An airport operator wants a guide robot for its terminals: a wheeled figure with a head, two arms and a large upright touchscreen. It greets passengers, answers questions and leads them to gates and desks. Staff are short at early and late flights, and passengers follow a figure more readily than a sign. Users may be standing or in wheelchairs.

The operator runs the robots and pays for repairs. Its technicians must change a battery without lifting the robot, and replace a damaged arm without matching parts. The robot finds its own way on mapped indoor floors among luggage and people. A stop button must work without software. Passengers will lean on whatever they can reach.

It must use the operator's docks and its standard 21.5 inch display. The selling price should stay near €12,000, with tooling recovered over five years.

The maker assembles and wires service robots. It has a general machine shop, and regular suppliers for plastics, composites, castings, sheet metal, machined parts and electronics.

| Need | Target or limit |
|---|---|
| Volume | 600 a year |
| Width, length | at most 650 and 750 mm |
| Height | at most 1,700 mm |
| Mass | at most 60 kg |
| Guiding speed | at least 1.0 m/s |
| Ramps | 1:12 |
| Standing stability | 10° slope, any direction |
| Supply | 24 V, 50 W mean draw |
| Running time | 10 h per charge |
| Hand on a forearm | 150 N down |
| Push at the screen's lower edge | 100 N |
| Hand on the head | 100 N down |
| Display mount | VESA 100, portrait |
| Dock contacts | 90 and 126 mm above the floor |

The designer's answer:

**A tall figure on a small base**

The hard part is that people lean on something tall and narrow. I take 52.3 kg, or 513 N, as the working weight. That is my tally of the pieces, a little above the 49 kg rating I aim for.

The robot has to turn among queues, so I look at the drive axle first. If I put it 100 mm behind the front of a base at the limits, 650 by 750 mm, the far corner sweeps √(325² + 650²) = 727 mm. With the axle in the middle of a round 560 mm base, the screen's corners and the hands sweep about 360 mm. The central axle wins, with two driven wheels 390 mm apart.

Only one castor in front and one behind would leave the body rolling on the sprung drive wheels. I use three at each end. The corner castors swivel 149 mm from the centreline, and their wheels can trail 16 mm inward, so the support edge is at 133 mm. With the centre of mass an estimated 430 mm up, that gives 17°. The high-side drive wheel droops 12 mm and lets the body lean 2° first, which leaves about 15°.

**Keeping the driven wheels on the floor**

At the foot of a 1:12 ramp the front middle castor's wheel, 178 mm ahead, has risen 15 mm when the axle reaches the change of slope. The axle then has to drop about 8 mm. Rigid wheels would hang in the air, so each wheel slides vertically, 12 mm down and 7 mm up. The crest asks for about 5 mm up, because the corner castors carry the body there.

Each carrier runs on two 12 mm hardened rods. The tyre's middle is 49 mm outboard of them, and the bushes are 57 mm long. Plain bushes at 0.2 friction would hold back 2 × 0.2 × 106 × 49/57 = 36 N of the wheel's 106 N, so I buy linear ball bushes. Two springs of 1.44 N/mm, compressed 25 mm, give 72 N. The wheel and carrier weigh about 34 N, which makes up the 106 N. The castors keep the other three fifths of the weight.

On a 5° slope, with 2% rolling drag and 0.5 m/s² acceleration, the robot needs 45 + 10 + 26 = 81 N. At 85 mm radius that is 3.4 N·m a wheel. I buy 24 V hub motors rated at 5 N·m, 12 N·m peak, which run at 135 rpm for 1.2 m/s. They need no reducer, and the robot can be pushed slowly when it is off. The tyres need a friction coefficient of 81/212 = 0.38, or 81/166 = 0.49 at a ramp's foot, where they droop. Rubber gives about 0.6 on a dry floor, but a wet one needs testing.

**Arms that people hang on**

Nothing in the brief asks the arms to move. A hand near the forearm's tip is 329 mm ahead of the shoulder, so 150 N makes 49 N·m there. A driven shoulder would need a reducer and bearings for that, and the price has no room for them. The arms are fixed.

Inside each upper arm is a 10 mm aluminium bracket, and in the forearm an 8 mm one, so the shells carry no load between joints. Two 6 mm dowels 20 mm apart lock each shoulder. Each takes 2,460 N, or 87 MPa in shear. They are pressed into the shoulder bar but slip into 6.1 mm holes in the bracket, so nearly any arm fits any robot. The play is 0.1/20 rad each way, or 2.5 mm at the hand, until the screws clamp it. The elbow's single 5 mm dowel, 13 mm off centre, takes 2,770 N, or 141 MPa; the unhardened pin drawn must become a hardened one.

The load comes down a welded column of two 30 × 30 × 2 mm steel tubes. A hand's load has a 295 mm lever to the column, so 44 N·m bends it. That gives about 14 MPa at the rivet-nut holes and 1.6 mm of movement at the top. One larger tube would be as strong, but the 20 mm gap between two tubes gives the cable trunk a protected way up.

The screen hangs on its own 50 mm square stem from the column, so a touch never loads the arms. Pushing its lower edge stresses the stem by less than 10 MPa. It leans back 23° with its centre 972 mm up. A seated visitor with eyes at 1.2 m looks squarely at it from about 540 mm, and a standing one looks down onto it. The head hangs on a neck tube, with two padded posts under its crown.

**Skin and skeleton at 600 a year**

Five years make 3,000 sets. Vacuum-formed or laminated shells have cheaper tools, but they need trimming and bonded mounts on every piece. I choose injection-moulded ABS, mostly 3 mm thick and 3.5 mm in the skirt, with bosses, screw wells and seam tongues moulded in. This asks for draft, and for splits that open mostly along one direction. The visor and ear lenses are polycarbonate.

The frame is the opposite case. A cast base would need patterns and machining, so I use laser-cut steel plates, bent where they need flanges, with turned spacers between them. The wheel carriers are milled aluminium and the spring guides turned acetal. None of these needs a dedicated forming tool.

A 24 mm slot at 133 mm height lets a bought lidar look out over the front half. Infrared sensors, sonars, cliff sensors, a depth camera in the front skirt and a camera in the head cover part of what it misses. A block at the rear carries two nickel-plated brass strips at the dock's heights.

**Power and leads**

At 50 W, ten hours takes 500 Wh, which a 20 Ah battery can't quite hold. The electronics I need come to about 55 W standing, and I estimate 80 W guiding. I fit 40 Ah: 960 Wh × 0.9 / 80 W = 10.8 h.

The stop button drops the drive relay and disables the driver. The motors then brake on resistors without power or software. Leads climb through grommets and between the column tubes, then branch to the screen, stop button and head. The motor leads have slack for the suspension.

**Building it and opening it again**

The bottom plate is the datum. Rods, carriers, springs and castor decks go on it, then the upper deck with the column. Electronics follow on a tray behind the column, with the main fuse in reach through a service cover. The front skirt, battery and rear skirt come next, then the torso, screen, head and arms. The waist cover keeps a 1.5 mm gap above the skirt to absorb the column's height error. To change the battery, a technician takes off the rear skirt, unplugs its leads and the pack, undoes two screws and slides it out over the rear castors, with the robot on its wheels.

**Check against the brief**

- Volume: the processes suit 600 a year.
- Size: met as modelled, at 560 of 650 mm wide, about 635 of 750 mm long and about 1,500 of 1,700 mm high. Once the base is widened, its castors swing across 2 × (256 + 16 + 42) = 628 mm, so the skirt's fit within 650 mm is still to be checked.
- Mass: 49 kg rated and about 52 kg by tally. Both are under 60 kg; to be weighed with the wider base and the brakes.
- Speed: met, 1.2 m/s against 1.0.
- Ramp: motor torque is met, at 3.4 of 5 N·m; grip and the crest, which allows the corner castors' wheels at most about 150 mm ahead, are to be tested, and so is the foot, where castors 256 mm ahead will take about 11 mm of the 12 mm droop.
- Slope: about 15° calculated; to be tested.
- Supply: 24 V met. The 50 W draw is missed, at 55 to 80 W. Will the operator accept this, and up to 86 W with brakes, if ten hours are kept?
- Running time: 10.8 h calculated, or 10 h if the brakes add 6 W, their limit; to be tested. Worn to 80%, the pack gives 8.6 h, or 8 h with such brakes, so it must grow or be replaced sooner. The brakes must be held off at reduced current to stay within it.
- Forearm, screen and head loads: column and stem stay below 50 of 235 MPa, notches included, and the head's two screws take 50 N each. The elbow dowels must change; the shells are to be tested, the forearm first.
- Leaning passengers: missed; about 52 N sideways at the shoulder, or 39 N at the crown, tips the robot. The wider base gives the crown 75 N; is that enough for the operator?
- VESA 100 and dock heights: met, at 100 × 100 mm and at 90 and 126 mm.
- Stop without software: provided by the relay and the driver's enable input; to be tested. On a ramp it is missed, as the robot may creep.
- Battery change: met by the layout.
- Arm change: about one shoulder in 1,000 may bind on its dowels, so bars and brackets must be gauged.
- Price: not costed, tooling included; to be done before release. Fixed arms, moulded shells and an untooled frame serve it.
- Luggage and people: not shown; detection must be tested, the rear's two sonars first.
- Seated users: sight line worked out; reach over footrests to be tested.

**Tipping, rolling away, falling down stairs**

About 52 N sideways at the shoulder tips the robot. To stand 100 N there, as much as is expected at the screen, the support edge must move out to 133 × 100/52 = 256 mm, on a base near the 650 mm limit. The front and rear edges, 178 mm out, must move as far, since they give way below 513 × 0.178/1.123 = 81 N. The plates, castor decks and skirt round castors that far out have still to be worked out. Braking above about 2 m/s² lifts the rear castors, so all braking together must stay below 52.3 × 2 × 0.085/2 = 4.4 N·m a wheel. I limit the driver's braking to 4 N·m, or 1.8 m/s². With the stop pressed on a 1:12 ramp it may creep at 0.5 m/s, because there is no friction brake. Each wheel needs a spring-applied one with a hand release, holding at least 43 × 0.085/2 = 1.8 N·m. Its room in the hub, a release within reach, and resistors that stay below the 4.4 N·m together with it have still to be worked out. The cliff sensors stop it only from about 0.4 m/s, so stairs are fenced off in the map, and a depth camera looks out of the front skirt, 385 mm up. It must spot an edge beyond the braking distance, plus its reaction distance. With only the brakes' least force, 43 N or 0.8 m/s², braking on the level takes 1.2²/(2 × 0.8) = 0.9 m, and I allow 0.3 s, or 0.36 m, to react. The camera sees the floor from 385/tan 29° = 695 mm ahead, so an edge 1.26 m off is in view. Down a 1:12 ramp that force only holds, so the brakes must be stronger. Whether it is spotted on dark and shiny floors is to be tested. Backwards, and for the first 0.7 m after turning on the spot, the robot keeps to 0.4 m/s.

The model below has neither the wider base nor the brakes, and the robot can't be released without them.

Some weaknesses stay open. The robot won't climb a square 13 mm sill; the operator must say if its routes have any. The skirt seam may not close on every set; it, some mould shut-offs and sharp corners must be corrected before tooling. The microphones' supply is still to be checked, and there are too many kinds of screw.

design.py (build123d, millimetres) builds the pieces and their assembly, and ends with product, the parts list, where each made piece names the folder of its shop programs. Its other words: bodies: what moves as one, the first standing still; joins: how the copies of a body hold; joints: a tree, each at 0 in the pose drawn; stops: copies that meet at the end of a range; rolls: how it runs on the floor; springs: their two ends; cables: drawn only; order: each copy with the way it comes from, and how far; show: about six seconds of the product at work; along: threaded on before the wire is fixed; carries: the load of its use; yearly: how many are made in a year; spec: the ratings, loads, sizes and flows of such a product; drives: what moves each axis. Part 1 of 4:

FILE: design.py
"""Airport guide robot: moulded shells on a steel column, two sprung hub motors and six castors. It faces -Y; its left side is +X."""

import math
from functools import cache

from build123d import *


SIDES = (1, -1)
FRONT, REAR = -1, 1
WALL, DRAFT, SEAM, TAPE = 3, 1, 0.6, 0.1
CLEAR = {2.2: 2.6, 2.9: 3.4, 3: 3.4, 4: 4.5, 4.2: 4.8, 5: 5.5, 6: 6.6, 8: 9}
PITCH = {3: 0.5, 4: 0.7, 5: 0.8, 6: 1, 8: 1.25}
PILOT = {2.2: 1.7, 2.9: 2.3, 4.2: 3.3}
CLINCH = {3: (4.2, 6.3, 1.5), 4: (5.4, 7.9, 2), 5: (6.4, 8.7, 2)}  # clinch nuts: hole, body, height
RIVET_NUT = (6, 10)  # M4: hole, length

# Skirt, from the floor up: height, half width, reach to the front, reach to the rear
SKIRT = [(32, 236, 233, 256), (46, 259, 255, 281), (66, 274, 268, 299), (94, 280, 273, 306), (126, 275, 269, 300), (170, 261, 260, 284), (240, 238, 249, 266), (320, 217, 239, 241),
         (400, 201, 226, 214), (485, 187, 211, 188), (570, 173, 193, 168), (660, 159, 173, 153), (745, 143, 151, 145), (830, 123, 125, 134)]
SKIRT_WALL, SKIRT_HEM, SKIRT_TOP, SKIRT_RAKE, TONGUE = 3.5, 36, 790, 11, 3  # two halves with a seam at each side
SLOT_END, SLOT_Z, SLOT_HIGH, SLOT_DRAFT = -30, 133, 24, 0.6
PLATE_LUGS, DECK_LUGS, LUG_W = [(x * 54, -222) for x in SIDES], [(x * 205, -106) for x in SIDES], 16
RING_LUGS = PLATE_LUGS + DECK_LUGS
EYE_Z, EYE_W, EYE_H, EYE_ANGLES, EYE_SURROUND = 61, 30, 7, (0, 45, -45), (66, 14, 0.8)
LIGHT_W, LIGHT_T, LIGHT_INSET, LIGHT_ARC, LIGHT_FEED = 5, 2.5, 1.5, 84, 32
SONAR_Z, SONAR_W, SONAR_H, SONAR_PITCH, SONAR_D, SONAR_BACK = 463, 54, 25, 25, 16, -202
DEPTH_Y, DEPTH_Z, DEPTH_SIZE, DEPTH_PITCH, DEPTH_GAP = -201, 385, (60, 22, 22), 80, 1.5  # the depth camera's face lies in a window of the skirt
GRILLE_Z, GRILLE_RINGS, GRILLE_STEP, GRILLE_HOLE = 579, 6, 9, 2  # the speaker's holes
BUTTON_Z, BUTTON_Y, BUTTON_D = 742, -147, 19  # behind the screen
SPEAKER_Y, SPEAKER_PITCH = -158, 84
RIB_X, RIB_Z, RIB_HIGH = {FRONT: 85, REAR: 112}, {FRONT: (170, 680), REAR: (250, 640)}, 12
HATCH_Z, HATCH_W, HATCH_H, HATCH_R, HATCH_LAP, HATCH_T = 440, 136, 250, 12.5, 18, 2.5
HATCH_SCREWS = [(x * (HATCH_W + HATCH_LAP) / 2, HATCH_Z + z * 105) for z in SIDES for x in SIDES]
DOCK_Z, DOCK_Y, DOCK_W, DOCK_H, DOCK_DEEP, DOCK_EAR = 108, 314, 150, 60, 44, 86
# Side band, from its top down its front run: reach from the seam, height
BAND_OUT = [(0, 768), (32, 760), (63, 733), (93, 671), (119, 577), (139, 469), (152, 383), (157, 307), (151, 260), (132, 235), (100, 228), (50, 227), (0, 227)]
BAND_IN = [(0, 738), (24, 733), (51, 711), (81, 655), (105, 576), (125, 469), (138, 382), (143, 313), (139, 269), (124, 249), (98, 244), (50, 243), (0, 243)]
BAND_T, BAND_REAR = 2.5, 0.86

# Outlines round the body, each from the front round the left side to the back
WAIST = Plane((0, -6, 912), x_dir=(1, 0, 0), z_dir=(0, -math.sin(math.radians(29)), math.cos(math.radians(29))))
WAIST_TOP = [(0, -94), (37, -84), (64, -52), (75, -6), (65, 40), (37, 71), (0, 82)]
WAIST_MID = [(0, -114, 822), (47, -101, 826), (81, -63, 837), (93, -10, 852), (80, 45, 868), (46, 80, 878), (0, 92, 882)]
TORSO_MID = [(0, -104, 873), (56, -74, 898), (89, -32, 952), (106, 22, 1018), (103, 84, 1060), (63, 127, 1074), (0, 143, 1076)]
CREASE = [(0, -120, 886), (76, -88, 925), (114, -60, 1058), (136, 26, 1146), (133, 122, 1206), (78, 180, 1222), (0, 197, 1222)]
SHAWL_MID = [(0, -90, 1090), (64, -74, 1102), (108, -42, 1160), (125, 42, 1208), (113, 122, 1247), (64, 174, 1261), (0, 188, 1263)]
COLLAR = Plane((0, 90, 1252), x_dir=(1, 0, 0), z_dir=(0, -math.sin(math.radians(23)), math.cos(math.radians(23))))
COLLAR_EDGE = [(0, -63), (53, -53), (91, -16), (98, 52), (80, 118), (45, 159), (0, 171)]
NECK_Y, NECK_R, NECK_TOP = 90, 47, 1348
NECK_FLARE = [(0, 20), (28, 29), (50, 54), (59, 88), (52, 120), (29, 142), (0, 149)]
WAIST_SCREWS = [(36, -36), (-36, -36), (0, 64)]
WAIST_GAP, WAIST_LIP = 1.5, 7  # the gap takes up the column's scatter in height
TORSO_SCREWS = [(34, 143), (-34, 143)]
POSTS = [(x * 56, y) for y in (20, 100) for x in SIDES]
STOP_RING, STOP_D, STOP_GRIP = 4, 22, 4

# Head, from the crown round the left cheek to the chin
HEAD_SEAM = [(0, 28, 1498), (35, 26, 1494), (63, 20, 1481), (82, 10, 1457), (90, 3, 1427), (92, 4, 1398), (89, 21, 1377), (84, 32, 1353), (66, 26, 1321), (38, 15, 1299), (0, 11, 1293)]
VISOR = [(0, 1480), (28, 1478), (51, 1470), (65, 1450), (70, 1422), (71, 1398), (70, 1376), (67, 1353), (57, 1327), (32, 1314), (0, 1311)]
FACE_Y, FACE_Z, FACE_RX, FACE_RZ, VISOR_T, VISOR_LEDGE = -52, 1378, 115, 210, 2.5, 4
SKULL_Y, SKULL_Z, SKULL_TILT = 213, 1424, 10
EAR_AT, EAR_TOE, EAR_D, EAR_DEEP, EAR_RINGS, EAR_STEP = (89, 94, 1418), 8, 48, 10, 4, 4.8
THROAT_Z, THROAT = 1314, (NECK_R + 1, NECK_R + 2)  # the skull's opening for the neck: its height and half axes
CRESCENT = (22, 31, 41, 53)  # tips behind and above the ear's middle, inner and outer reach
MASK_Y, MATRIX_Z, MATRIX_PITCH, CAMERA_Z = 0, 1388, 88, 1459

# Arms, along each limb from its upper pivot: place, half width, inner x, outer x
SHOULDER, UPPER_LEAN, UPPER_LENGTH, ELBOW_BEND = (64, 1123), 21, 246, 36.5
UPPER_ARM = [(-77, 5, 165, 171), (-73, 20, 157, 181), (-61, 38, 152, 191), (-38, 54, 152, 203), (2, 66, 159, 217), (62, 72, 177, 235), (132, 67, 196, 248), (202, 54, 211, 255), (247, 40, 218, 255),
             (269, 27, 223, 252), (279, 13, 230, 246), (282, 4, 235, 241)]
FOREARM = [(-36, 4, 189, 195), (-33, 12, 183, 200), (-22, 24, 178, 206), (0, 35, 175, 210), (50, 48, 172, 216), (130, 54, 170, 220), (210, 49, 170, 215), (275, 38, 170, 207), (312, 26, 172, 202),
           (326, 13, 179, 195), (330, 4, 184, 190)]
UPPER_INSERT = [(-10, 0), (-1, 19), (25, 35), (78, 45), (150, 42), (212, 32), (246, 17), (255, 0)]
FORE_INSERT = [(23, 0), (28, 18), (54, 36), (115, 44), (170, 38), (195, 20), (202, 0)]
INSERT_T, BARREL_D, BARREL_X, BARREL_STEP = 1.4, 60, 110, 1.2
BARREL_FLARE = [(32, 141), (34.5, 158), (42, 175)]  # radius and x, from the step to the arm
ELBOW_D, ELBOW_X, PIN_R, PIN_D, PIN_PRESS = 38, (193, 232), 13, 5, 0.02
UPPER_SCREWS = [(s, y * 27) for s in (66, 166) for y in SIDES]
FORE_SCREWS, FORE_TIP = [(45, 0), (215, 28), (215, 0), (215, -28)], 285
FINGER_GROOVE = (245, 312, 1.5, 1.2)  # on the inside of the hand: from, to, width, depth
LINK_T, FORE_T, LINK_W, LINK_KNEES, LINK_SCREWS, BAR_SCREW_R = 10, 8, 40, (56, 202), (46, 217), 8
BAR_PIN_R, BAR_PIN_D, BAR_PIN_DEEP, PIN_SLIP = 10, 6, 14, 0.1  # the slip lets any arm bracket go onto any bar's two dowels

# Screen: its plane lies on the bezel's face, with Z toward the visitor
SCREEN_LEAN = 23
SCREEN = Plane((0, -203, 972), x_dir=(1, 0, 0), z_dir=(0, -math.cos(math.radians(SCREEN_LEAN)), math.sin(math.radians(SCREEN_LEAN))))
SCREEN_W, SCREEN_H, SCREEN_R, BEZEL_DEEP, SCREEN_DEEP = 334, 582, 22, 18, 34
GLASS_W, GLASS_H, GLASS_LAP = 288, 530, 4
STRIP_W, STRIP_H, STRIP_DEEP, STRIP_Z, MIC_PITCH, STRIP_PITCH = 134, 15, 13, -11, 36, 120
BEZEL_SCREWS = [(x * 156, y) for y in (-258, -86, 86, 258) for x in SIDES]
VESA, DISPLAY_DEEP, ANDROID_Y, ANDROID_PITCH = 100, 28, -165, (130, 80)  # VESA 100
HUMP_Y, HUMP_SIZE, HUMP_DEEP, HUMP_PORT = -162, (152, 112), 58, (72, 14)  # over the Android board, open toward the stem
CROSS_Z, CROSS_PITCH, CROSS_SLEEVE = -56, 24, (10, 7)

# Running gear
WHEEL_D, WHEEL_W, TRACK, AXLE_D, AXLE_FLAT, DROOP, RISE = 170, 45, 390, 17, 6.5, 12, 7
AXLE_Z = WHEEL_D / 2
ROD_X, ROD_Y, ROD_D = 146, 50, 12
BUSH_D, BUSH_LENGTH, BUSH_FLANGE, BUSH_PITCH, BUSH_BORE = 21, 57, (27, 42, 6), 32, (7.5, 4.1)  # linear ball bush LMH12L: its flange, and the counterbores in it
CARRIER_W, CARRIER_L, CARRIER_H, CAP_T, CAP_GAP, CAP_PITCH = 36, 148, 30, 10, 0.5, (20, 32)
CARRIER_Z = AXLE_Z - AXLE_D / 2 + CAP_GAP
BUSH_Z = CARRIER_Z - BUSH_FLANGE[2]
SPRING_WIRE, SPRING_D, SPRING_COILS, SPRING_FREE = 1.8, 22, 9, 94  # 1.44 N/mm: each wheel bears 106 N, and the castors keep three fifths of the weight
# Three castors at each end, as far out as the hem lets them swing
CORNER_CASTOR, MIDDLE_CASTOR = (149, 127), 194
CASTOR_D, CASTOR_H, CASTOR_TRAIL, CASTOR_PITCH, CASTOR_WELL = 50, 71, 16, 44, 86

# Frame
PLATE_T, BOTTOM_Z, BOTTOM_R, UPPER_Z = 4, 42, 238, 200
FLOOR = BOTTOM_Z + PLATE_T
DECK_T, DECK_R, DECK_W, DECK_EDGE, DECK_TAB = 3, 258, 432, 96, (194, 116)
DECK_TOP = CASTOR_H + DECK_T
SHORT_SPACERS = [(x * a, -b) for a, b in ((98, 110), (128, 178), (56, 178)) for x in SIDES]
LONG_SPACER = (112, 84)
SPACER_D, THREAD_DEEP, POST_LENGTH, POST_SCREW = 12, 14, 64, 4
UPPER_W, UPPER_REACH, UPPER_FLANGE, WAIST_Z, WAIST_REACH, WAIST_FLANGE = 350, 190, 34, 722, 112, 28
# The skirt's screws: x at each end, and height. The rear flanges are narrower, so that a driver passes them to the front screws
LOW_SCREW_X, LOW_SCREW_Z, HIGH_SCREW_X, HIGH_SCREW_Z, FLANGE_END = {FRONT: 120, REAR: 92}, 223, {FRONT: 55, REAR: 30}, 706, 13
LOOSE_HOLE = 5.5  # at the skirt's upper screws: it takes up the scatter of weldment and moulding
LIDAR_Y, LIDAR_Z, LIDAR_D, LIDAR_H, LIDAR_PITCH = -215, 100, 84, 44, 44
RISER_T, RISER_W, RISER_L, RISER_FOOT, RISER_PITCH = 2, 76, 60, 58, (100, 36)
LINER_Z, LINER_TOP, ROOF_T = 116, 148, 2
LINER_WALL = [(40, -160), (230, -98), (230, SLOT_END + 1)]
LINER_DRAIN = (0, -166, 8)
LINER_SCREWS = [(x * a, -b) for a, b in ((108, 123), (44, 144)) for x in SIDES]
EYE_R, EYE_PITCH, EYE_BODY, EYE_SNOUT = 246, 38, (26, 14, 20), (20, 6, 6)
CLIFF_AT, CLIFF_PITCH, SENSOR_HOLE = (88, 197), 24, 12
BATTERY, BATTERY_PLAY, BATTERY_SOCKET, STRAP_T, STRAP_W, STRAP_TOE = (190, 165, 95), 1.5, (60, 50), 1.5, 80, 7
STRAP_SCREW, BAY_SCREW = (30, 114), (14, 98)
PAD_T, PAD_ROOM = 5, 3.5  # the foam is squeezed by 30%
TUBE, TUBE_WALL, TUBE_PLAY, COLUMN_X, COLUMN_Y = 30, 2, 0.6, 25, 30
FOOT_W, BLOCK_T, FOOT_PITCH = 150, 6, 120
CAP, CAP_SCREWS = (88, 36), [(COLUMN_X, COLUMN_Y + 3), (-COLUMN_X, COLUMN_Y + 3), (0, COLUMN_Y - 9)]
FOOT_Z = UPPER_Z + PLATE_T
YOKE_Z, BAR_LENGTH, BAR_PITCH = SHOULDER[1] + TUBE / 2, 376, 64
NECK_TUBE_Y, HEAD_Z, BRACKET_T, BRACKET_W, BRACKET_LOW, BRACKET_REACH = 72, 1425, 3, 84, 1354, 172
CROWN_POSTS, CROWN_LENGTH = [(x * 24, 68) for x in SIDES], 65.5
HEAD_SCREWS, FACE_SCREWS, SKULL_SCREW = (1364, 1410), [(x * 32, z) for z in (1364, 1410) for x in SIDES], (16, 18)
STEM, STEM_PLATE, STEM_PITCH, STEM_PAD_T, STEM_WAY = 50, (92, 56), (72, 36), 8, (-130, 22)
STEM_Z = round(SCREEN.from_local_coords((0, 0, CROSS_Z)).Z)
PAD_Y = COLUMN_Y - TUBE / 2 - STEM_PAD_T
TRAY_T, TRAY_W, TRAY_Z, TRAY_LIP, TRAY_SCREWS = 2, 240, (282, 630), 16, (296, 484, 620)
TRAY_Y = COLUMN_Y + TUBE / 2
STANDOFF, BOARD_T = 10, 1.6
# Units on the tray and on the upper deck: middle, then the pitch of their screws
COMPUTER, ROUTER, POWER_BOARD, CONTROLLER, AMPLIFIER = ((0, 553), (196, 90)), ((-78, 420), (0, 104)), ((35, 421), (142, 104)), ((40, 332), (92, 46)), ((-72, 332), (52, 36))
DRIVER, GYRO = ((0, -134), (162, 56)), ((0, -12), (40, 0))
POWER_SIZE, FUSE_PEG = (150, 112), (-43.6, -28)
POWER_PLUGS = {"battery": (-62, -40), "drive": (8, -36), "dock": (-62, -16), "socket": (-62, -1), "switch": (-22, -3), "stop": (5, -10), "button": (20, 3), "control": (67, -12),
               "computer": (-62, 40), "router": (-62, 27), "lidar": (-62, 14), "12 V": (-12, 49)}


# ---------------------------------------------------------------- Skins


def ring(half, count=36):
    """A smooth closed outline through the points of half and their mirror images in X."""
    knots = [Vector(p) for p in [*half, *[(-x, y, z) for x, y, z in half[-2:0:-1]]]]
    weight = lambda t: math.sin(len(knots) * t) / math.tan(t) / len(knots) if abs(t) > 1e-9 else 1
    return [sum((p * weight(math.pi * (i / count - k / len(knots))) for k, p in enumerate(knots)), Vector()) for i in range(count)]


def band(*guides, steps=8):
    """Rings that flow from the first guide to the last, drawn toward the ones between."""
    n = len(guides) - 1
    shares = [[math.comb(n, k) * (i / steps) ** k * (1 - i / steps) ** (n - k) for k in range(n + 1)] for i in range(steps + 1)]
    return [[sum((p * w for p, w in zip(points, share)), Vector()) for points in zip(*guides)] for share in shares]


def even(rows, count):
    """So many rows at even steps along a spline through the given ones."""
    spans = [math.dist(a, b) for a, b in zip(rows, rows[1:])]
    rates = [[(v - u) / h for u, v in zip(a, b)] for a, b, h in zip(rows, rows[1:], spans)]
    slopes = [rates[0], *([(p * k + q * h) / (h + k) for p, q in zip(a, b)] for a, b, h, k in zip(rates, rates[1:], spans, spans[1:])), rates[-1]]
    out = []
    for i in range(count):
        s, k = i * sum(spans) / (count - 1), 0
        while k < len(spans) - 1 and s > spans[k]:
            s, k = s - spans[k], k + 1
        t, h = s / spans[k], spans[k]
        out.append([(1 - t) ** 2 * ((1 + 2 * t) * a + t * h * p) + t * t * ((3 - 2 * t) * b + (t - 1) * h * q) for a, b, p, q in zip(rows[k], rows[k + 1], slopes[k], slopes[k + 1])])
    return out


def row_at(rows, place):
    fine = even(rows, 200)
    a, b = next((a, b) for a, b in zip(fine, fine[1:]) if b[0] >= place)
    return [u + (v - u) * (place - a[0]) / (b[0] - a[0]) for u, v in zip(a, b)]


def turns(count):
    return [2 * math.pi * k / count for k in range(count)]


def inset(rings, depth):
    """The same skin, moved inward by depth along its normals."""
    def rate(line, k):
        if k in (0, len(line) - 1):
            way = 1 if k == 0 else -1
            return (line[k + way] * 4 - line[k] * 3 - line[k + 2 * way]) * way
        return line[k + 1] - line[k - 1]

    n, columns, half = len(rings[0]), list(zip(*rings)), len(rings) // 2
    normals = [[((r[(j + 1) % n] - r[j - 1]) * 8 - r[(j + 2) % n] + r[j - 2]).cross(rate(columns[j], i)).normalized() for j in range(n)] for i, r in enumerate(rings)]
    middle = sum(rings[half], Vector()) / n
    inward = math.copysign(1, sum((middle - p).dot(v) for p, v in zip(rings[half], normals[half])))
    return [[p + v * (inward * depth) for p, v in zip(r, row)] for r, row in zip(rings, normals)]


def ended(rings, plane):
    """The skin with its last ring slid along it into a plane."""
    return [*rings[:-1], [p - (p - q) * ((p - plane.origin).dot(plane.z_dir) / (p - q).dot(plane.z_dir)) for p, q in zip(rings[-1], rings[-2])]]


def squared(rings, rim):
    """An inner skin that starts level with the outer rim, along Y."""
    return [[Vector(p.X, q.Y, p.Z) for p, q in zip(rings[0], rim)], *rings[1:]]


def loop(points):
    return Wire([Edge.make_spline(points, periodic=True, parameters=list(range(len(points) + 1)))])


def sewn(*skins, caps=True):
    """A solid of skins that follow one another, each a list of rings: between two flat caps, or closed on itself."""
    faces = [Face.make_surface_from_curves(*(loop(r).edge() for r in rings)) if len(rings) == 2 else Shell.make_loft([loop(r) for r in rings]).face() for rings in skins]
    return Solid(Shell(faces + ([Face(loop(skins[0][0])), Face(loop(skins[-1][-1]))] if caps else [])))


def cup(outer, inner):
    """A shell between two skins that run from its rim to its flat floor."""
    return sewn(outer[::-1], [outer[0], inner[0]], inner)


def plug(rings, way):
    """All that a skin holds, run on past its rim along way."""
    far = max(p.dot(way) for p in rings[0]) + 10
    return sewn([[p + way * (far - p.dot(way)) for p in rings[0]], rings[0]], rings)


def height(plane, y):
    return plane.origin.Z - (y - plane.origin.Y) * plane.z_dir.Y / plane.z_dir.Z


def laid(outline, plane):
    """An outline in plan, lifted onto a raked plane."""
    return ring([(x, y, height(plane, y)) for x, y in outline])


def egg(t, z, side, front, rear):
    return Vector(side * math.sin(t), -math.cos(t) * (front + rear + (front - rear) * math.cos(t)) / 2, z)


def skirt_y(x, z, end):
    """Where the skirt's outside lies, at its front or rear."""
    row = row_at(SKIRT, z)
    t = math.asin(x / row[1])
    return egg(t if end == FRONT else math.pi - t, *row).Y


@cache
def skirt_body(depth, end):
    """The whole skirt as a solid, depth inside its skin, for the half at that end."""
    rings = inset([[egg(t + (math.pi if end == FRONT else 0), *row) for t in turns(24)] for row in even(SKIRT, 48)], depth)
    rings = ended(ended(rings, Plane.XY.offset(SKIRT[-1][0]))[::-1], Plane.XY.offset(SKIRT[0][0] + depth / 2))
    return sewn(rings)


SKIRT_RIM = Plane((0, 0, SKIRT_TOP), x_dir=(1, 0, 0), z_dir=(0, -math.sin(math.radians(SKIRT_RAKE)), math.cos(math.radians(SKIRT_RAKE))))
WAIST_HEM = SKIRT_RIM.offset(WAIST_GAP)


@cache
def waist_skin(depth):
    hem, seat = [], SKIRT_RIM
    for t in turns(36):
        p = egg(t, *row_at(SKIRT, height(seat, egg(t, *row_at(SKIRT, SKIRT_TOP)).Y)))
        hem.append(Vector(p.X * 0.99, p.Y * 0.99, height(seat, p.Y * 0.99)))
    rings = inset(band(hem, ring(WAIST_MID), laid(WAIST_TOP, WAIST)), depth)
    return ended(ended(rings[::-1], WAIST_HEM)[::-1], WAIST.offset(-depth))


@cache
def shawl_skin(depth):
    return ended(inset(band(ring(CREASE), ring(SHAWL_MID), laid(COLLAR_EDGE, COLLAR)), depth), COLLAR.offset(-depth))


@cache
def torso_skin(depth):
    """Its rim tucks in under the shawl."""
    rim = [p + (q - p).normalized() * 1.5 for p, q in zip(*shawl_skin(WALL + 1.8)[:2])]
    rings = band(rim, ring(TORSO_MID), laid(WAIST_TOP, WAIST), steps=6)
    return ended(inset(rings, depth), WAIST.offset(depth))


@cache
def neck_skin(depth):
    circle = lambda r: [(r * math.sin(t), NECK_Y - r * math.cos(t)) for t in turns(12)[:7]]
    seat, top = COLLAR.offset(WALL + TAPE), Plane.XY.offset(NECK_TOP)
    rings = inset(band(laid(NECK_FLARE, seat), laid(circle(NECK_R + 2), seat.offset(14)), laid(circle(NECK_R), seat.offset(22)), laid(circle(NECK_R - 1.5), top), steps=20), depth)
    return ended(ended(rings[::-1], seat)[::-1], top)


def on_face(x, z, back=0.0):
    return Vector(x, FACE_Y + back + x * x / (2 * FACE_RX) + (z - FACE_Z) ** 2 / (2 * FACE_RZ), z)


def visor_ring(grow, back=0.0):
    wide, high, middle = max(x for x, _ in VISOR), (VISOR[0][1] - VISOR[-1][1]) / 2, (VISOR[0][1] + VISOR[-1][1]) / 2
    return [on_face(p.X * (1 + grow / wide), middle + (p.Z - middle) * (1 + grow / high), back) for p in ring([(x, 0, z) for x, z in VISOR], 40)]


def head_seam(end):
    return [p + Vector(0, end * SEAM / 2, 0) for p in ring(HEAD_SEAM, 40)]


@cache
def face_skins(depth):
    """From the seam over the cheeks to the visor's seat, and back to the floor of the light box behind it."""
    seam, edge, seat, share = head_seam(FRONT), visor_ring(0), VISOR_T + TAPE, depth / WALL
    cheek = [Vector(p.X * 0.985, 0.45 * q.Y + 0.55 * min(p.Y, q.Y + 36), FACE_Z + (p.Z - FACE_Z) * 0.99) for p, q in zip(seam, edge)]
    rings = band(seam, cheek, edge)
    knee = visor_ring(2.5 * share - VISOR_LEDGE, seat + 3.5 * share)
    floor = [Vector(p.X, MASK_Y + depth, p.Z) for p in visor_ring(2.5 * share - VISOR_LEDGE - 1)]
    if depth:
        rings = squared(inset(rings, depth), seam)[:-1]
        return [rings, [rings[-1], knee], [knee, floor]]
    return [rings, [edge, visor_ring(0, seat)], [visor_ring(0, seat), knee], [knee, floor]]


SKULL_WAY = Vector(0, math.cos(math.radians(SKULL_TILT)), math.sin(math.radians(SKULL_TILT)))


@cache
def skull_skin(depth):
    seam = head_seam(REAR)
    temple = [Vector(p.X * 0.98, 105, p.Z + (105 - p.Y) * SKULL_WAY.Z / SKULL_WAY.Y - (p.Z - 1450) * 0.035) for p in seam]
    guide = lambda y, wide, high: [Vector(p.X * wide, y, SKULL_Z + (p.Z - SKULL_Z) * high) for p in seam]
    rings = band(seam, temple, guide(182, 1, 0.85), guide(SKULL_Y - 1, 0.56, 0.52), guide(SKULL_Y, 0.1, 0.1), steps=14)
    rings = squared(inset(rings, depth), seam)
    return [*rings[:-1], [Vector(p.X, SKULL_Y - depth, p.Z) for p in rings[-1]]]


@cache
def limb_body(limb, depth):
    """An upper arm or forearm along X, its thickness along Z, depth inside its skin."""
    rows = UPPER_ARM if limb == "upper" else FOREARM
    rings = [[Vector(s, wide * math.sin(t), (inner + outer) / 2 - (outer - inner) / 2 * math.cos(t) * (1 + 0.1 * math.sin(t) ** 2)) for t in turns(24)] for s, wide, inner, outer in even(rows, 40)]
    rings = inset(rings, depth)
    ends = [[Vector(rows[k][0] + way * depth, p.Y, p.Z) for p in rings[k]] for k, way in ((0, 1), (-1, -1))]
    return sewn([ends[0], *rings[1:-1], ends[1]])


def limb_middle(limb, place):
    return sum(row_at(UPPER_ARM if limb == "upper" else FOREARM, place)[2:]) / 2


def limb_side(limb, side, gap):
    """All that lies outside (1) or inside (-1) of a limb's seam, from gap on."""
    line = [(s, (inner + outer) / 2 + side * gap) for s, _, inner, outer in even(UPPER_ARM if limb == "upper" else FOREARM, 40)[2:-2]]
    (a, low), (b, high), far = line[0], line[-1], 220 + side * 200
    with BuildPart() as room:
        with BuildSketch(Plane.XZ):
            with BuildLine():
                Spline((a - 80, low), (a - 40, low), (a - 16, low), *line, (b + 16, high), (b + 40, high), (b + 80, high))
                Polyline((b + 80, high), (b + 80, far), (a - 80, far), (a - 80, low))
            make_face()
        extrude(amount=150, both=True)
    return room.part


def limb_plane(side, y, z, lean):
    return Plane((0, y, z), x_dir=(0, -math.sin(math.radians(lean)), -math.cos(math.radians(lean))), z_dir=(side, 0, 0))


ELBOW = (SHOULDER[0] - UPPER_LENGTH * math.sin(math.radians(UPPER_LEAN)), SHOULDER[1] - UPPER_LENGTH * math.cos(math.radians(UPPER_LEAN)))
UPPER = [limb_plane(side, *SHOULDER, UPPER_LEAN) for side in SIDES]
LOWER = [limb_plane(side, *ELBOW, UPPER_LEAN + ELBOW_BEND) for side in SIDES]
EARS = [Plane((side * EAR_AT[0], *EAR_AT[1:]), x_dir=(-side * math.sin(math.radians(EAR_TOE)), math.cos(math.radians(EAR_TOE)), 0),
              z_dir=(side * math.cos(math.radians(EAR_TOE)), math.sin(math.radians(EAR_TOE)), 0)) for side in SIDES]


# ---------------------------------------------------------------- Moulded features

X, Y, Z = Vector(1, 0, 0), Vector(0, 1, 0), Vector(0, 0, 1)


def facing(at, way):
    """A plane through at that looks along way."""
    way = Vector(way)
    return Plane(at, x_dir=X if abs(way.X) < 1e-9 else Z.cross(way), z_dir=way)


def pin(at, way, d, length, behind=0.0):
    return Solid.make_cylinder(d / 2, length + behind, facing(at, way).offset(-behind))


def post(at, way, d, length):
    """A drafted column that starts d across and grows along way."""
    return Solid.make_cone(d / 2, d / 2 + length * math.tan(math.radians(DRAFT)), length, facing(at, way))


def pilot(at, way, screw, length, behind=0.0):
    """The cored hole for a thread-forming screw; it narrows along way."""
    r, slope = PILOT[screw] / 2, math.tan(math.radians(SLOT_DRAFT))
    return Solid.make_cone(r + behind * slope, r - length * slope, length + behind, facing(at, way).offset(-behind))


def boss(at, way, screw, length=60):
    """From its end to the wall."""
    return post(at, way, PILOT[screw] + 4.2, length) - pilot(at, way, screw, length)


def well(at, way, screw, length=70):
    """The outside of a screw's well, from the face that it stands on to the wall."""
    return post(at, way, 2 * screw + 6, length)


def well_hollow(at, way, screw, length=70, hole=None):
    return post(Vector(at) + way * WALL, way, 2 * screw + 1.5, length) + pin(at, way, hole or CLEAR[screw], WALL + 1, 1)


def window(plane, wide, high, radius, length, draft=DRAFT):
    """A drafted opening that grows along the plane's Z."""
    with BuildPart() as opening:
        with BuildSketch(plane):
            SlotOverall(wide, high) if 2 * radius >= high else RectangleRounded(wide, high, radius)
        extrude(amount=length, taper=-draft)
    return opening.part


def within(body, solids):
    return [part for solid in solids for part in (solid & body).solids()]


def grid(middle, pitch):
    """The corners of a hole pattern; two if one pitch is 0."""
    return list(dict.fromkeys((middle[0] + x * pitch[0] / 2, middle[1] + y * pitch[1] / 2) for y in SIDES for x in SIDES))


def rosette(rings, step):
    return [(0, 0), *((k * step * math.sin(t), k * step * math.cos(t)) for k in range(1, rings + 1) for t in turns(6 * k))]


# ---------------------------------------------------------------- Skirt

SKIRT_SCREWS = {end: [Vector(side * x[end], end * reach, z) for x, reach, z in ((LOW_SCREW_X, UPPER_REACH, LOW_SCREW_Z), (HIGH_SCREW_X, WAIST_REACH, HIGH_SCREW_Z)) for side in SIDES] for end in (FRONT, REAR)}
SPEAKER_SCREWS = [Vector(x, SPEAKER_Y, z) for x, z in grid((0, GRILLE_Z), (SPEAKER_PITCH, SPEAKER_PITCH))]
DEPTH, DEPTH_SCREWS = facing((0, DEPTH_Y, DEPTH_Z), -Y), [Vector(x, DEPTH_Y - 2, z) for x, z in grid((0, DEPTH_Z), (DEPTH_PITCH, 0))]
DOCK_SCREWS = [Vector(side * DOCK_EAR, DOCK_Y - DOCK_DEEP + WALL, DOCK_Z) for side in SIDES]


def skirt_room(end, start, low=None, high=None):
    """One end's share of the skirt from start on: from its hem to its raked top, or from low or to high. Level edges have draft."""
    rise = math.tan(math.radians(SLOT_DRAFT))
    with BuildPart() as room:
        with BuildSketch(Plane.YZ):
            under = [(end * y, (low or SKIRT_HEM) + y * rise) for y in (start, 400)]
            over = [(end * y, high - y * rise if high else height(SKIRT_RIM, end * y)) for y in (400, start)]
            Polygon(*(under + over)[::end], align=None)
        extrude(amount=400, both=True)
    return room.part


RING_TOP = SLOT_Z - SLOT_HIGH / 2


def tongue_step():
    """The inner half of a front shell's wall runs on as a tongue into the rear half"""
    return Solid.make_box(800, 20, 900, Plane((-400, -SEAM / 2, 0))) - skirt_body(SKIRT_WALL / 2 + 0.15, FRONT)


def skirt_ribs(end):
    """Two upright ribs inside each half"""
    low, high = RIB_Z[end]
    ribs = []
    for x in (RIB_X[end], -RIB_X[end]):
        roots = [(skirt_y(x, z, end) - end * 3, z) for z in (low + (high - low) * k / 8 for k in range(9))]
        tip = -end * (RIB_HIGH + 3)
        ribs.append(Solid.make_loft([Wire.make_polygon([(x - 1.3, y, z), (x + 1.3, y, z), (x + 1, y + tip, z), (x - 1, y + tip, z)]) for y, z in roots]))
    return ribs


def eye_windows(wide=EYE_W - 1, high=EYE_H - 1, radius=1):
    return [window(facing(egg(a, *row_at(SKIRT, EYE_Z)) + Y * 40, -Y), wide * math.cos(a), high, radius, 80, SLOT_DRAFT) for a in map(math.radians, EYE_ANGLES)]


def lug_faces(x, y):
    """Heights of the underside and top of the base ring's lug at x: it touches the bottom plate or the castor deck at that plate's edge."""
    z, edge = (CASTOR_H, DECK_TAB[1]) if abs(x) > DECK_TAB[0] else (BOTTOM_Z, math.sqrt(BOTTOM_R**2 - (abs(x) - LUG_W / 2 - 1) ** 2))
    run = (y + edge) * math.tan(math.radians(SLOT_DRAFT))
    return z - WALL + run, z - run


def make_base_ring(drilled=True):
    """The ring under the lidar slot, with three infrared windows in shallow surrounds."""
    wide, high, deep = EYE_SURROUND
    with BuildPart() as base:
        add(skirt_body(0, FRONT))
        add(skirt_body(SKIRT_WALL, FRONT), mode=Mode.SUBTRACT)
        add(skirt_room(FRONT, -TONGUE, high=RING_TOP), mode=Mode.INTERSECT)
        add(tongue_step(), mode=Mode.SUBTRACT)
        # Two lugs reach under the bottom plate and two under the castor deck
        section = lambda x, y, w: Wire.make_polygon([(x + side * w, y, z) for side in SIDES for z in lug_faces(x, y)[::side]])
        add(within(skirt_body(1, FRONT), [Solid.make_loft([section(x, y + 7, LUG_W / 2), section(x, y - 83, LUG_W / 2 + 1)]) for x, y in RING_LUGS]))
        add([surround - skirt_body(deep, FRONT) for surround in eye_windows(wide, high, 3)], mode=Mode.SUBTRACT)
        add(eye_windows() + [pin((x, y, lug_faces(x, y)[0]), Z, CLEAR[4], SKIRT_WALL + 1, 1) for x, y in RING_LUGS if drilled], mode=Mode.SUBTRACT)
    return base.part


def skirt_front_hollows():
    slot = window(facing((0, SLOT_END, SLOT_Z - 10), -Y), 600, SLOT_HIGH + 20, 2, 260, SLOT_DRAFT)
    sonar = window(facing((0, SONAR_BACK, SONAR_Z), -Y), SONAR_W, SONAR_H, SONAR_H / 2, 30, 0)
    button = post((0, BUTTON_Y, BUTTON_Z), -Y, BUTTON_D + 5, 20) + pin((0, BUTTON_Y, BUTTON_Z), Y, BUTTON_D + 0.2, WALL + 1, 1)
    depth = window(DEPTH, DEPTH_SIZE[0] + 2 * DEPTH_GAP, DEPTH_SIZE[1] + 2 * DEPTH_GAP, 2, 40)
    return [slot, sonar, button, depth]


def make_skirt_front():
    with BuildPart() as skirt:
        add(skirt_body(0, FRONT))
        add(skirt_body(SKIRT_WALL, FRONT), mode=Mode.SUBTRACT)
        add(skirt_room(FRONT, -TONGUE, low=RING_TOP + SEAM / 2), mode=Mode.INTERSECT)
        add(tongue_step(), mode=Mode.SUBTRACT)
        # Bosses for the frame, the speaker and the depth camera, and the power button's pad
        inside = [boss(at, -Y, 4.2) for at in SKIRT_SCREWS[FRONT] + SPEAKER_SCREWS] + [post((0, BUTTON_Y + WALL, BUTTON_Z), -Y, BUTTON_D + 11, 20)]
        inside += [boss(at, -Y, 2.9) for at in DEPTH_SCREWS]
        add(within(skirt_body(SKIRT_WALL / 2, FRONT), inside) + skirt_ribs(FRONT))
        # Lidar slot, sonar and depth camera windows, button seat and speaker grille
        add(skirt_front_hollows(), mode=Mode.SUBTRACT)
        add([pin((x, skirt_y(x, GRILLE_Z + z, FRONT), GRILLE_Z + z), Y, GRILLE_HOLE, SKIRT_WALL + 2, 2) for x, z in rosette(GRILLE_RINGS, GRILLE_STEP)], mode=Mode.SUBTRACT)
    return skirt.part


def hatch_screws():
    return [Vector(x, skirt_y(x, z, REAR), z) for x, z in HATCH_SCREWS]


def skirt_rear_hollows():
    hatch = window(facing((0, 130, HATCH_Z), Y), HATCH_W, HATCH_H, HATCH_R, 140, 0)
    dock = window(facing((0, DOCK_Y - DOCK_DEEP - 2, DOCK_Z), Y), DOCK_W + 3, DOCK_H + 3, 11, 60)
    return [hatch, dock, *(well_hollow(at, Y, 4, hole=LOOSE_HOLE if at.Z == HIGH_SCREW_Z else None) for at in SKIRT_SCREWS[REAR])]


def make_skirt_rear():
    with BuildPart() as skirt:
        add(skirt_body(0, REAR))
        add(skirt_body(SKIRT_WALL, REAR), mode=Mode.SUBTRACT)
        add(skirt_room(REAR, SEAM / 2), mode=Mode.INTERSECT)
        add(Solid.make_box(800, 20, 900, Plane((-400, TONGUE + 0.3 - 20, 0))) & skirt_body(SKIRT_WALL / 2 - 0.15, REAR), mode=Mode.SUBTRACT)
        inside = [well(at, Y, 4) for at in SKIRT_SCREWS[REAR]] + [boss(at, Y, 4.2) for at in DOCK_SCREWS] + [post(at - Y * 13, Y, 8.4, 20) for at in hatch_screws()]
        add(within(skirt_body(SKIRT_WALL / 2, REAR), inside) + skirt_ribs(REAR))
        add(skirt_rear_hollows() + [pilot(at, -Y, 4.2, 14, 3) for at in hatch_screws()], mode=Mode.SUBTRACT)
    return skirt.part


def make_side_band(side=1, end=FRONT):
    """Half of the dark trim frame on one side of the skirt; the left one is the right one's mirror image."""
    with BuildPart() as trim:
        with BuildSketch(Plane.YZ.offset(-60)):
            for points, mode in ((BAND_OUT, Mode.ADD), (BAND_IN, Mode.SUBTRACT)):
                with BuildLine():
                    Spline(*((-y, z) for y, z in points), *((y * BAND_REAR, z) for y, z in points[-2:0:-1]), periodic=True)
                make_face(mode=mode)
        extrude(amount=-300, dir=X)
        add(skirt_room(end, SEAM / 2), mode=Mode.INTERSECT)
        add(skirt_body(-TAPE - BAND_T, end), mode=Mode.INTERSECT)
        add(skirt_body(-TAPE, end), mode=Mode.SUBTRACT)
        if side == 1:
            mirror(about=Plane.YZ, mode=Mode.REPLACE)
    return trim.part


HATCH_SEAT = 5


def hatch_vents():
    return [window(facing((0, 150, HATCH_Z + z), Y), 80, 3, 1.5, 110, 0.6) for z in (-96, -84, -72, 72, 84, 96)]


def make_service_cover():
    """Over the fuse and the boards, with vents low and high"""
    with BuildPart() as cover:
        with BuildSketch(facing((0, 100, HATCH_Z), Y)):
            RectangleRounded(HATCH_W + 2 * HATCH_LAP, HATCH_H + HATCH_LAP, 20)
        extrude(amount=200)
        add(skirt_body(-TAPE - HATCH_T, REAR), mode=Mode.INTERSECT)
        add([post(at + Y * HATCH_SEAT, -Y, 12, 12) for at in hatch_screws()])
        add(skirt_body(-0.02, REAR), mode=Mode.SUBTRACT)
        add(hatch_vents() + [pin(at, Y, CLEAR[4.2], 10, 10) for at in hatch_screws()], mode=Mode.SUBTRACT)
    return cover.part


def make_sonar_bezel():
    back = facing((0, SONAR_BACK, SONAR_Z), -Y)
    with BuildPart() as bezel:
        add(window(back, SONAR_W - 2 * TAPE, SONAR_H - 2 * TAPE, SONAR_H / 2, 30, -0.5))
        add(skirt_body(0.3, FRONT), mode=Mode.INTERSECT)
        add(window(back.offset(-1), SONAR_W - 4.2, SONAR_H - 4.2, SONAR_H / 2, 30, -DRAFT) & skirt_body(2.3, FRONT), mode=Mode.SUBTRACT)
        with BuildSketch(back):
            with GridLocations(SONAR_PITCH, 0, 2, 1):
                Circle(SONAR_D / 2 + 0.2)
        extrude(amount=30, mode=Mode.SUBTRACT)
    return bezel.part


def liner_plan(back):
    """The open part of the lidar slot in plan, grown toward the rear by back."""
    half = [(x - back * (k > 0), y + back) for k, (x, y) in enumerate(LINER_WALL)] + [(300, LINER_WALL[-1][1] + back), (300, -300)]
    with BuildSketch() as plan:
        Polygon(*half[::-1], *((-x, y) for x, y in half), align=None)
        fillet(plan.vertices().filter_by(lambda v: abs(v.X) < 250), 8)
    return plan.sketch


def liner_wells():
    return [well_hollow((x, y, DECK_TOP), Z, 4, LINER_Z - DECK_TOP + 1) for x, y in LINER_SCREWS]


def make_slot_liner():
    """The floor of the lidar slot. Its rear wall runs round the wheels, and behind it four ears stand on screw wells"""
    with BuildPart() as liner:
        extrude(Plane.XY.offset(LINER_Z) * liner_plan(3.2), amount=LINER_TOP - LINER_Z, dir=Z, taper=DRAFT)
        with BuildSketch(Plane.XY.offset(LINER_Z)):
            with Locations(*((x, y - 10) for x, y in LINER_SCREWS)):
                SlotCenterToCenter(20, 18, rotation=90)
        extrude(amount=WALL, taper=DRAFT)
        extrude(Plane.XY.offset(LINER_Z + WALL) * liner_plan(0), amount=LINER_TOP - LINER_Z, dir=Z, taper=-DRAFT, mode=Mode.SUBTRACT)
        add([well((x, y, DECK_TOP), Z, 4, LINER_Z - DECK_TOP + 1) for x, y in LINER_SCREWS])
        add(skirt_body(SKIRT_WALL + SEAM, FRONT), mode=Mode.INTERSECT)
        add(liner_wells() + [pin((x, y, LINER_Z), Z, d, WALL + 1, 1) for x, y, d in ((0, LIDAR_Y, LIDAR_D + 2), LINER_DRAIN)], mode=Mode.SUBTRACT)
    return liner.part


def make_slot_roof():
    with BuildPart() as roof:
        with BuildSketch():
            Circle(254)
            add(liner_plan(4), mode=Mode.INTERSECT)
        extrude(amount=ROOF_T)
    return roof.part


DOCK = Plane((0, DOCK_Y, DOCK_Z), x_dir=(-1, 0, 0), z_dir=(0, 1, 0))
CONTACT, CONTACT_Y, CONTACT_PITCH, TERMINAL_WINDOW = (70, 12, 5), (18, -18), 50, (22, 10)
SWITCH_X, SWITCH_WELL, REAR_SONAR_X, PANEL_D, RECEIVER_D = 52, (24, 8), 24, 16, 12
# Holes in the block's face: x, depth of the seat, diameter
DOCK_PARTS = {"Dock receiver": (0, 0, RECEIVER_D), "Main switch": (SWITCH_X, SWITCH_WELL[1], PANEL_D), "Charge socket": (-SWITCH_X, 0, PANEL_D), "Left sonar": (-REAR_SONAR_X, 0, PANEL_D), "Right sonar": (REAR_SONAR_X, 0, PANEL_D)}


def switch_well(wall):
    d, deep = SWITCH_WELL
    return post((SWITCH_X, 0, -deep - wall), Z, d + 2 * wall, deep + 1)


def make_dock_block():
    """The insulating block at the rear that carries the charge contacts. The main switch lies in a well, out of a shoe's reach"""
    with BuildPart() as block:
        add(window(Plane.XY.rotated((180, 0, 0)), DOCK_W, DOCK_H, 10, DOCK_DEEP))
        fillet(block.edges().group_by(Axis.Z)[-1], 4)
        with BuildSketch(Plane.XY.offset(-DOCK_DEEP)):
            SlotOverall(2 * DOCK_EAR + 14, 14)
        extrude(amount=WALL)
        add(window(Plane.XY.rotated((180, 0, 0)).offset(WALL), DOCK_W - 2 * WALL, DOCK_H - 2 * WALL, 10 - WALL, DOCK_DEEP), mode=Mode.SUBTRACT)
        add(switch_well(WALL))
        add(switch_well(0), mode=Mode.SUBTRACT)
        with BuildSketch():
            with GridLocations(2 * DOCK_EAR, 0, 2, 1):
                Circle(CLEAR[4.2] / 2)
            with Locations(*((0, y) for y in CONTACT_Y)):
                SlotOverall(*TERMINAL_WINDOW)
                with GridLocations(CONTACT_PITCH, 0, 2, 1):
                    Circle(CLEAR[3] / 2)
            for x, _, d in DOCK_PARTS.values():
                with Locations((x, 0)):
                    Circle(d / 2 + 0.1)
        extrude(amount=-DOCK_DEEP, mode=Mode.SUBTRACT)
    return block.part


# ---------------------------------------------------------------- Waist, torso and neck

WAIST_SEAT, WAY_AT, WAY_SIZE, WAY_R = 8, (0, 25, 880), (STEM_PLATE[0] + 3, 50), 6


def column_way():
    """The opening in the waist and the torso's floor that the column passes"""
    return window(Plane(WAY_AT), *WAY_SIZE, WAY_R, 90)


def waist_screws():
    return [Vector(x, y, height(WAIST, y)) for x, y in WAIST_SCREWS]


def make_waist():
    """The inner half of its wall runs on as a lip into the skirt, which centres it and takes a push on the torso."""
    outer, inner, root = waist_skin(0), waist_skin(WALL), waist_skin(WALL / 2)[0]
    tips = [[p + (q - p) * share - Z * WAIST_LIP for p, q in zip(root, inner[0])] for share in (0.08, 0.92)]
    with BuildPart() as waist:
        add(sewn(outer[::-1], [outer[0], root], [root, tips[0]], tips, [tips[1], inner[0]], inner))
        add(within(plug(waist_skin(WALL / 2), -Z), [post(at - Z * 14, Z, 7.2, 30) for at in waist_screws()]))
        add([column_way(), *(pilot(at, -Z, 4.2, 15, 4) for at in waist_screws())], mode=Mode.SUBTRACT)
    return waist.part

def stop_seat():
    """The stop button's seat in the middle of the back"""
    outer, inner = (torso_skin(depth)[STOP_RING][18] for depth in (0, WALL))
    return facing(outer, (outer - inner).normalized())


def shoulder_holes():
    return [post((side * 90, *SHOULDER), X * side, BARREL_D + 2, 80) for side in SIDES]


def make_torso(drilled=True):
    with BuildPart() as torso:
        add(cup(torso_skin(0), torso_skin(WALL)))
        # Seats for the screws into the waist, and bosses under the yoke
        inside = [post(at + Z * WAIST_SEAT, -Z, 9, 14) for at in waist_screws()] + [boss((x, y, YOKE_Z), -Z, 4.2, 80) for x, y in TORSO_SCREWS]
        add(within(plug(torso_skin(WALL / 2), Z), inside))
        add([column_way(), *shoulder_holes(), *(pin(at, Z, CLEAR[4.2], WAIST_SEAT + 1, 4) for at in waist_screws())], mode=Mode.SUBTRACT)
        if drilled:
            add(pin(stop_seat().origin, -stop_seat().z_dir, STOP_D + 0.3, 6, 1), mode=Mode.SUBTRACT)
    return torso.part


POST_TOP = YOKE_Z + BLOCK_T + POST_LENGTH
NECK_WAY, SHAWL_SPRUE = (NECK_TUBE_Y + 4, 64), (140, 12)  # place and size of two holes under the collar


def stem_notch():
    """The shawl is open round the screen's stem"""
    return window(facing((0, -150, STEM_Z + STEM / 2 + 3), -Z), STEM + 6, 160, 4, 120)


def shawl_hollows():
    return [post((0, NECK_WAY[0], 1215), Z, NECK_WAY[1], 70), pin((0, SHAWL_SPRUE[0], height(COLLAR, SHAWL_SPRUE[0])), Z, SHAWL_SPRUE[1], 8, 8), *(well_hollow((x, y, POST_TOP), Z, POST_SCREW) for x, y in POSTS)]


def make_shawl():
    with BuildPart() as shawl:
        add(cup(shawl_skin(0), shawl_skin(WALL)))
        add(within(plug(shawl_skin(WALL / 2), -Z), [well((x, y, POST_TOP), Z, POST_SCREW) for x, y in POSTS]))
        add([stem_notch(), *shawl_hollows()], mode=Mode.SUBTRACT)
    return shawl.part


def collar_edge(grow, z):
    points = [COLLAR.to_local_coords(p) for p in laid(COLLAR_EDGE, COLLAR)]
    return [p + (b - a).cross(Z).normalized() * grow + Z * z for a, p, b in zip(points[-1:] + points[:-1], points, points[1:] + points[:1])]


def make_collar():
    """The dark plate on the shawl, with a bead round its rim; it hides four screws."""
    middle = COLLAR.to_local_coords(Vector(0, NECK_WAY[0], height(COLLAR, NECK_WAY[0])))
    with BuildPart() as collar:
        add(sewn([collar_edge(-0.6, 0), collar_edge(-0.8, 1.5)], [collar_edge(*at) for at in ((-0.8, 1.5), (-1.4, 3), (-3, 3.8), (-4.6, 3.6), (-5.8, WALL))]))
        # A spigot centres it in the shawl
        add(post(middle - Z * 2.5, Z, NECK_WAY[1] - 1, 3))
        add(post(middle - Z * 4, Z, NECK_WAY[1] - 6, 9), mode=Mode.SUBTRACT)
    return collar.part


def make_neck():
    outer, inner = neck_skin(0), neck_skin(2.5)
    with BuildPart() as neck:
        add(sewn(outer, [outer[-1], inner[-1]], inner[::-1], [inner[0], outer[0]], caps=False))
    return neck.part


# ---------------------------------------------------------------- Head

BRACKET_Y = NECK_TUBE_Y - TUBE / 2 - BRACKET_T
SKULL_DOWN = Vector(0, SKULL_WAY.Z, -SKULL_WAY.Y)
SKULL_SCREWS = [Vector(side * SKULL_SCREW[0], BRACKET_REACH, HEAD_Z + BRACKET_T) + SKULL_DOWN * SKULL_SCREW[1] for side in SIDES]
MATRIX_SCREWS = grid((0, MATRIX_Z), (MATRIX_PITCH, MATRIX_PITCH))
CAMERA_SCREWS = grid((0, CAMERA_Z), (26, 0))
FACE_WAY, FACE_WAY_D = Vector(0, MASK_Y, MATRIX_Z + 30), 14


def face_hollows():
    cables = [pin(at, Y, d, WALL + 1, 1) for at, d in ((FACE_WAY, FACE_WAY_D), ((0, MASK_Y, CAMERA_Z), 10))]
    return [*cables, *(well_hollow((x, BRACKET_Y, z), -Y, 4, BRACKET_Y - MASK_Y) for x, z in FACE_SCREWS)]


def make_face_shell():
    outer, inner = face_skins(0), face_skins(WALL)
    with BuildPart() as face:
        add(sewn(*(rings[::-1] for rings in outer[::-1]), [outer[0][0], inner[0][0]], *inner))
        # Wells to the head bracket, bosses for the LED matrix and the camera
        add([well((x, BRACKET_Y, z), -Y, 4, BRACKET_Y - MASK_Y - 1) for x, z in FACE_SCREWS])
        add([post((x, MASK_Y + 10, z), -Y, 6, 9) for x, z in MATRIX_SCREWS + CAMERA_SCREWS])
        add(face_hollows() + [pilot((x, MASK_Y, z), Y, 2.9, 11, 1) for x, z in MATRIX_SCREWS + CAMERA_SCREWS], mode=Mode.SUBTRACT)
    return face.part


def visor_slab(back, deep):
    """The face's curve, from back on and so deep."""
    arcs = [Edge.make_bezier(on_face(-110, z, back), on_face(0, z, back - 110**2 / (2 * FACE_RX)), on_face(110, z, back)) for z in range(1275, 1516, 40)]
    return Solid.extrude(Shell.make_loft([Wire([arc]) for arc in arcs]).face(), Y * deep)


def make_visor():
    with BuildPart() as visor:
        add(Solid.extrude(Face(loop([Vector(p.X, FACE_Y - 5, p.Z) for p in visor_ring(-0.25)])), Y * 50))
        add(visor_slab(0, VISOR_T), mode=Mode.INTERSECT)
        add(pin((0, FACE_Y, CAMERA_Z), Y, 15, 40), mode=Mode.SUBTRACT)
    return visor.part


def skull_hollows():
    """The neck's opening, and on each side the ear's seat and the crescent behind it."""
    back, high, inner, outer = CRESCENT
    with BuildPart() as neck:
        for depth, grow in ((-25, -0.4), (110, 1.8)):
            with BuildSketch(facing((0, NECK_Y, THROAT_Z), SKULL_DOWN).offset(depth)):
                Ellipse(THROAT[0] + grow, THROAT[1] + grow)
        loft()
    hollows = [neck.part]
    for side, plane in zip(SIDES, EARS):
        with BuildPart() as ear:
            with BuildSketch(plane.offset(-WALL)):
                with BuildLine():
                    ThreePointArc((back, high), (inner, 0), (back, -high))
                    ThreePointArc((back + 4, high + 1), (outer, 0), (back + 4, -high - 1))
                    Line((back, high), (back + 4, high + 1))
                    Line((back, -high), (back + 4, -high - 1))
                make_face()
                Ellipse(EAR_D / 2 + 0.6, EAR_D / 2 + TAPE)
            extrude(amount=80, dir=X * side)
        hollows.append(ear.part.translate(-X * side * 14))
    return hollows


def make_skull():
    with BuildPart() as skull:
        add(cup(skull_skin(0), skull_skin(WALL)))
        add(within(plug(skull_skin(WALL / 2), -Y), [boss(at, SKULL_WAY, 4.2) for at in SKULL_SCREWS]))
        add(skull_hollows(), mode=Mode.SUBTRACT)
    return skull.part


def make_ear_disc():
    """A perforated, translucent cap over the ear's light."""
    r, crown = EAR_D / 2, 1.4
    with BuildPart() as ear:
        with BuildSketch(Plane.XZ):
            with BuildLine():
                for radius, top in ((r, 0), (r - 2, -2)):
                    ThreePointArc((0, top), (radius / 2, top - crown / 4), (radius, top - crown))
                Polyline((r, -crown), (r, -4.4), (r - 0.2, -EAR_DEEP), (r - 1.8, -EAR_DEEP), (r - 2, -2 - crown))
                Line((0, 0), (0, -2))
            make_face()
        revolve(axis=Axis.Z)
        with BuildSketch():
            with Locations(*rosette(EAR_RINGS, EAR_STEP)):
                Circle(0.75)
        extrude(amount=-5, mode=Mode.SUBTRACT)
    return ear.part


# ---------------------------------------------------------------- Arms


def limb_half(limb, side):
    return (limb_body(limb, 0) - limb_body(limb, WALL)) & limb_side(limb, side, SEAM / 4)


def insert_room(outline, grow):
    middle, wide = (outline[0][0] + outline[-1][0]) / 2, max(y for _, y in outline)
    points = [(middle + (s - middle) * (1 + grow / (middle - outline[0][0])), y * (1 + grow / wide)) for s, y in outline]
    with BuildPart() as room:
        with BuildSketch(Plane.XY.offset(140)):
            with BuildLine():
                Spline(*points, *((s, -y) for s, y in points[-2:0:-1]), periodic=True)
            make_face()
        extrude(amount=140, dir=Z)
    return room.part


def arm_screws(limb):
    """Where each boss ends: on the upper arm's seam, or on the forearm's bracket."""
    return [Vector(s, y, limb_middle(limb, s)) for s, y in UPPER_SCREWS] if limb == "upper" else [Vector(s, y, ELBOW_X[0]) for s, y in FORE_SCREWS]


LINK_SEATS = [Vector(LINK_SCREWS[0], 0, BAR_LENGTH / 2), Vector(LINK_SCREWS[1], 0, ELBOW_X[1])]
TIP_SEAT = Vector(FORE_TIP, 0, ELBOW_X[0])


def barrel(depth):
    """The barrel that runs into the shoulder, depth inside its skin: it steps up outside the torso and flares into the arm."""
    r, (step_r, step_x), end_x = BARREL_D / 2 - depth, BARREL_FLARE[0], BARREL_FLARE[-1][1]
    flare = [(radius - depth, x + depth / 3) for radius, x in BARREL_FLARE]
    with BuildPart() as body:
        with BuildSketch(Plane.XZ):
            with BuildLine():
                ThreePointArc(*flare)
                Polyline(flare[0], (step_r - BARREL_STEP - depth, step_x - BARREL_STEP + depth / 3), (r, BARREL_X + depth), (0, BARREL_X + depth), (0, end_x + 2 + depth), (flare[-1][0] + 0.5, end_x + 2 + depth), flare[-1])
            make_face()
        revolve(axis=Axis.Z)
    return body.part


def make_upper_arm_inner():
    with BuildPart() as arm:
        add(limb_half("upper", -1))
        add(barrel(0) - limb_body("upper", WALL / 2))
        add([barrel(WALL), pin((0, 0, BARREL_X), Z, 44, WALL + 1, 1)], mode=Mode.SUBTRACT)
        add(within(limb_body("upper", WALL / 2), [boss(at, -Z, 2.9, 40) for at in arm_screws("upper") + LINK_SEATS]))
        add(pin((UPPER_LENGTH, 0, ELBOW_X[1]), -Z, ELBOW_D + 1, 30), mode=Mode.SUBTRACT)
    return arm.part


def make_upper_arm_outer():
    with BuildPart() as arm:
        add(limb_half("upper", 1))
        add(within(limb_body("upper", WALL - 0.7), [well(at, Z, 2.9, 40) for at in arm_screws("upper")]))
        add(insert_room(UPPER_INSERT, 0) - limb_body("upper", INSERT_T + TAPE), mode=Mode.SUBTRACT)
        add([well_hollow(at, Z, 2.9, 40) for at in arm_screws("upper")], mode=Mode.SUBTRACT)
    return arm.part


def make_forearm_inner():
    """With three screw wells across the wrist, and a groove along the hand."""
    start, end, wide, deep = FINGER_GROOVE
    with BuildPart() as arm:
        add(limb_half("fore", -1))
        add(window(facing(((start + end) / 2, 0, ELBOW_X[0] - FORE_T), -Z), end - start, wide - 0.4, wide, 20) - limb_body("fore", deep), mode=Mode.SUBTRACT)
        add(within(limb_body("fore", WALL / 2), [well(at - Z * FORE_T, -Z, 2.9, 40) for at in arm_screws("fore")]))
        add([well_hollow(at - Z * FORE_T, -Z, 2.9, 40) for at in arm_screws("fore")], mode=Mode.SUBTRACT)
    return arm.part


def elbow_way():
    return post((0, 0, ELBOW_X[0]), Z, ELBOW_D + 0.6, 30)


def make_forearm_outer():
    with BuildPart() as arm:
        add(limb_half("fore", 1))
        add(within(limb_body("fore", WALL - 0.7), [boss(at, Z, 2.9, 40) for at in [*arm_screws("fore"), TIP_SEAT]]))
        add(insert_room(FORE_INSERT, 0) - limb_body("fore", INSERT_T + TAPE), mode=Mode.SUBTRACT)
        add(elbow_way(), mode=Mode.SUBTRACT)
    return arm.part


def make_arm_insert(limb):
    """The grey oval that lies in the outer half of a limb."""
    with BuildPart() as insert:
        add(insert_room(UPPER_INSERT if limb == "upper" else FORE_INSERT, -0.3))
        add(limb_body(limb, -0.3), mode=Mode.INTERSECT)
        add(limb_body(limb, INSERT_T), mode=Mode.SUBTRACT)
        add(limb_side(limb, 1, 0), mode=Mode.INTERSECT)
    return insert.part


# ---------------------------------------------------------------- Screen

DOWN = Plane.XY.rotated((180, 0, 0))
STRIP_Y = SCREEN_H / 2
STRIP_HOLES = [(-STRIP_PITCH / 2, CLEAR[2.9]), (0, 6), (STRIP_PITCH / 2, CLEAR[2.9])]
STRIP = Plane((0, STRIP_Y, STRIP_Z), x_dir=(1, 0, 0), z_dir=(0, math.cos(math.radians(DRAFT)), math.sin(math.radians(DRAFT))))
ANDROID_SCREWS = grid((0, ANDROID_Y), ANDROID_PITCH)
ANDROID_Z, GATE_D = 9 - HUMP_DEEP, 12


def bezel_window():
    return window(DOWN, GLASS_W, GLASS_H, 1.5, WALL + 1, 2)
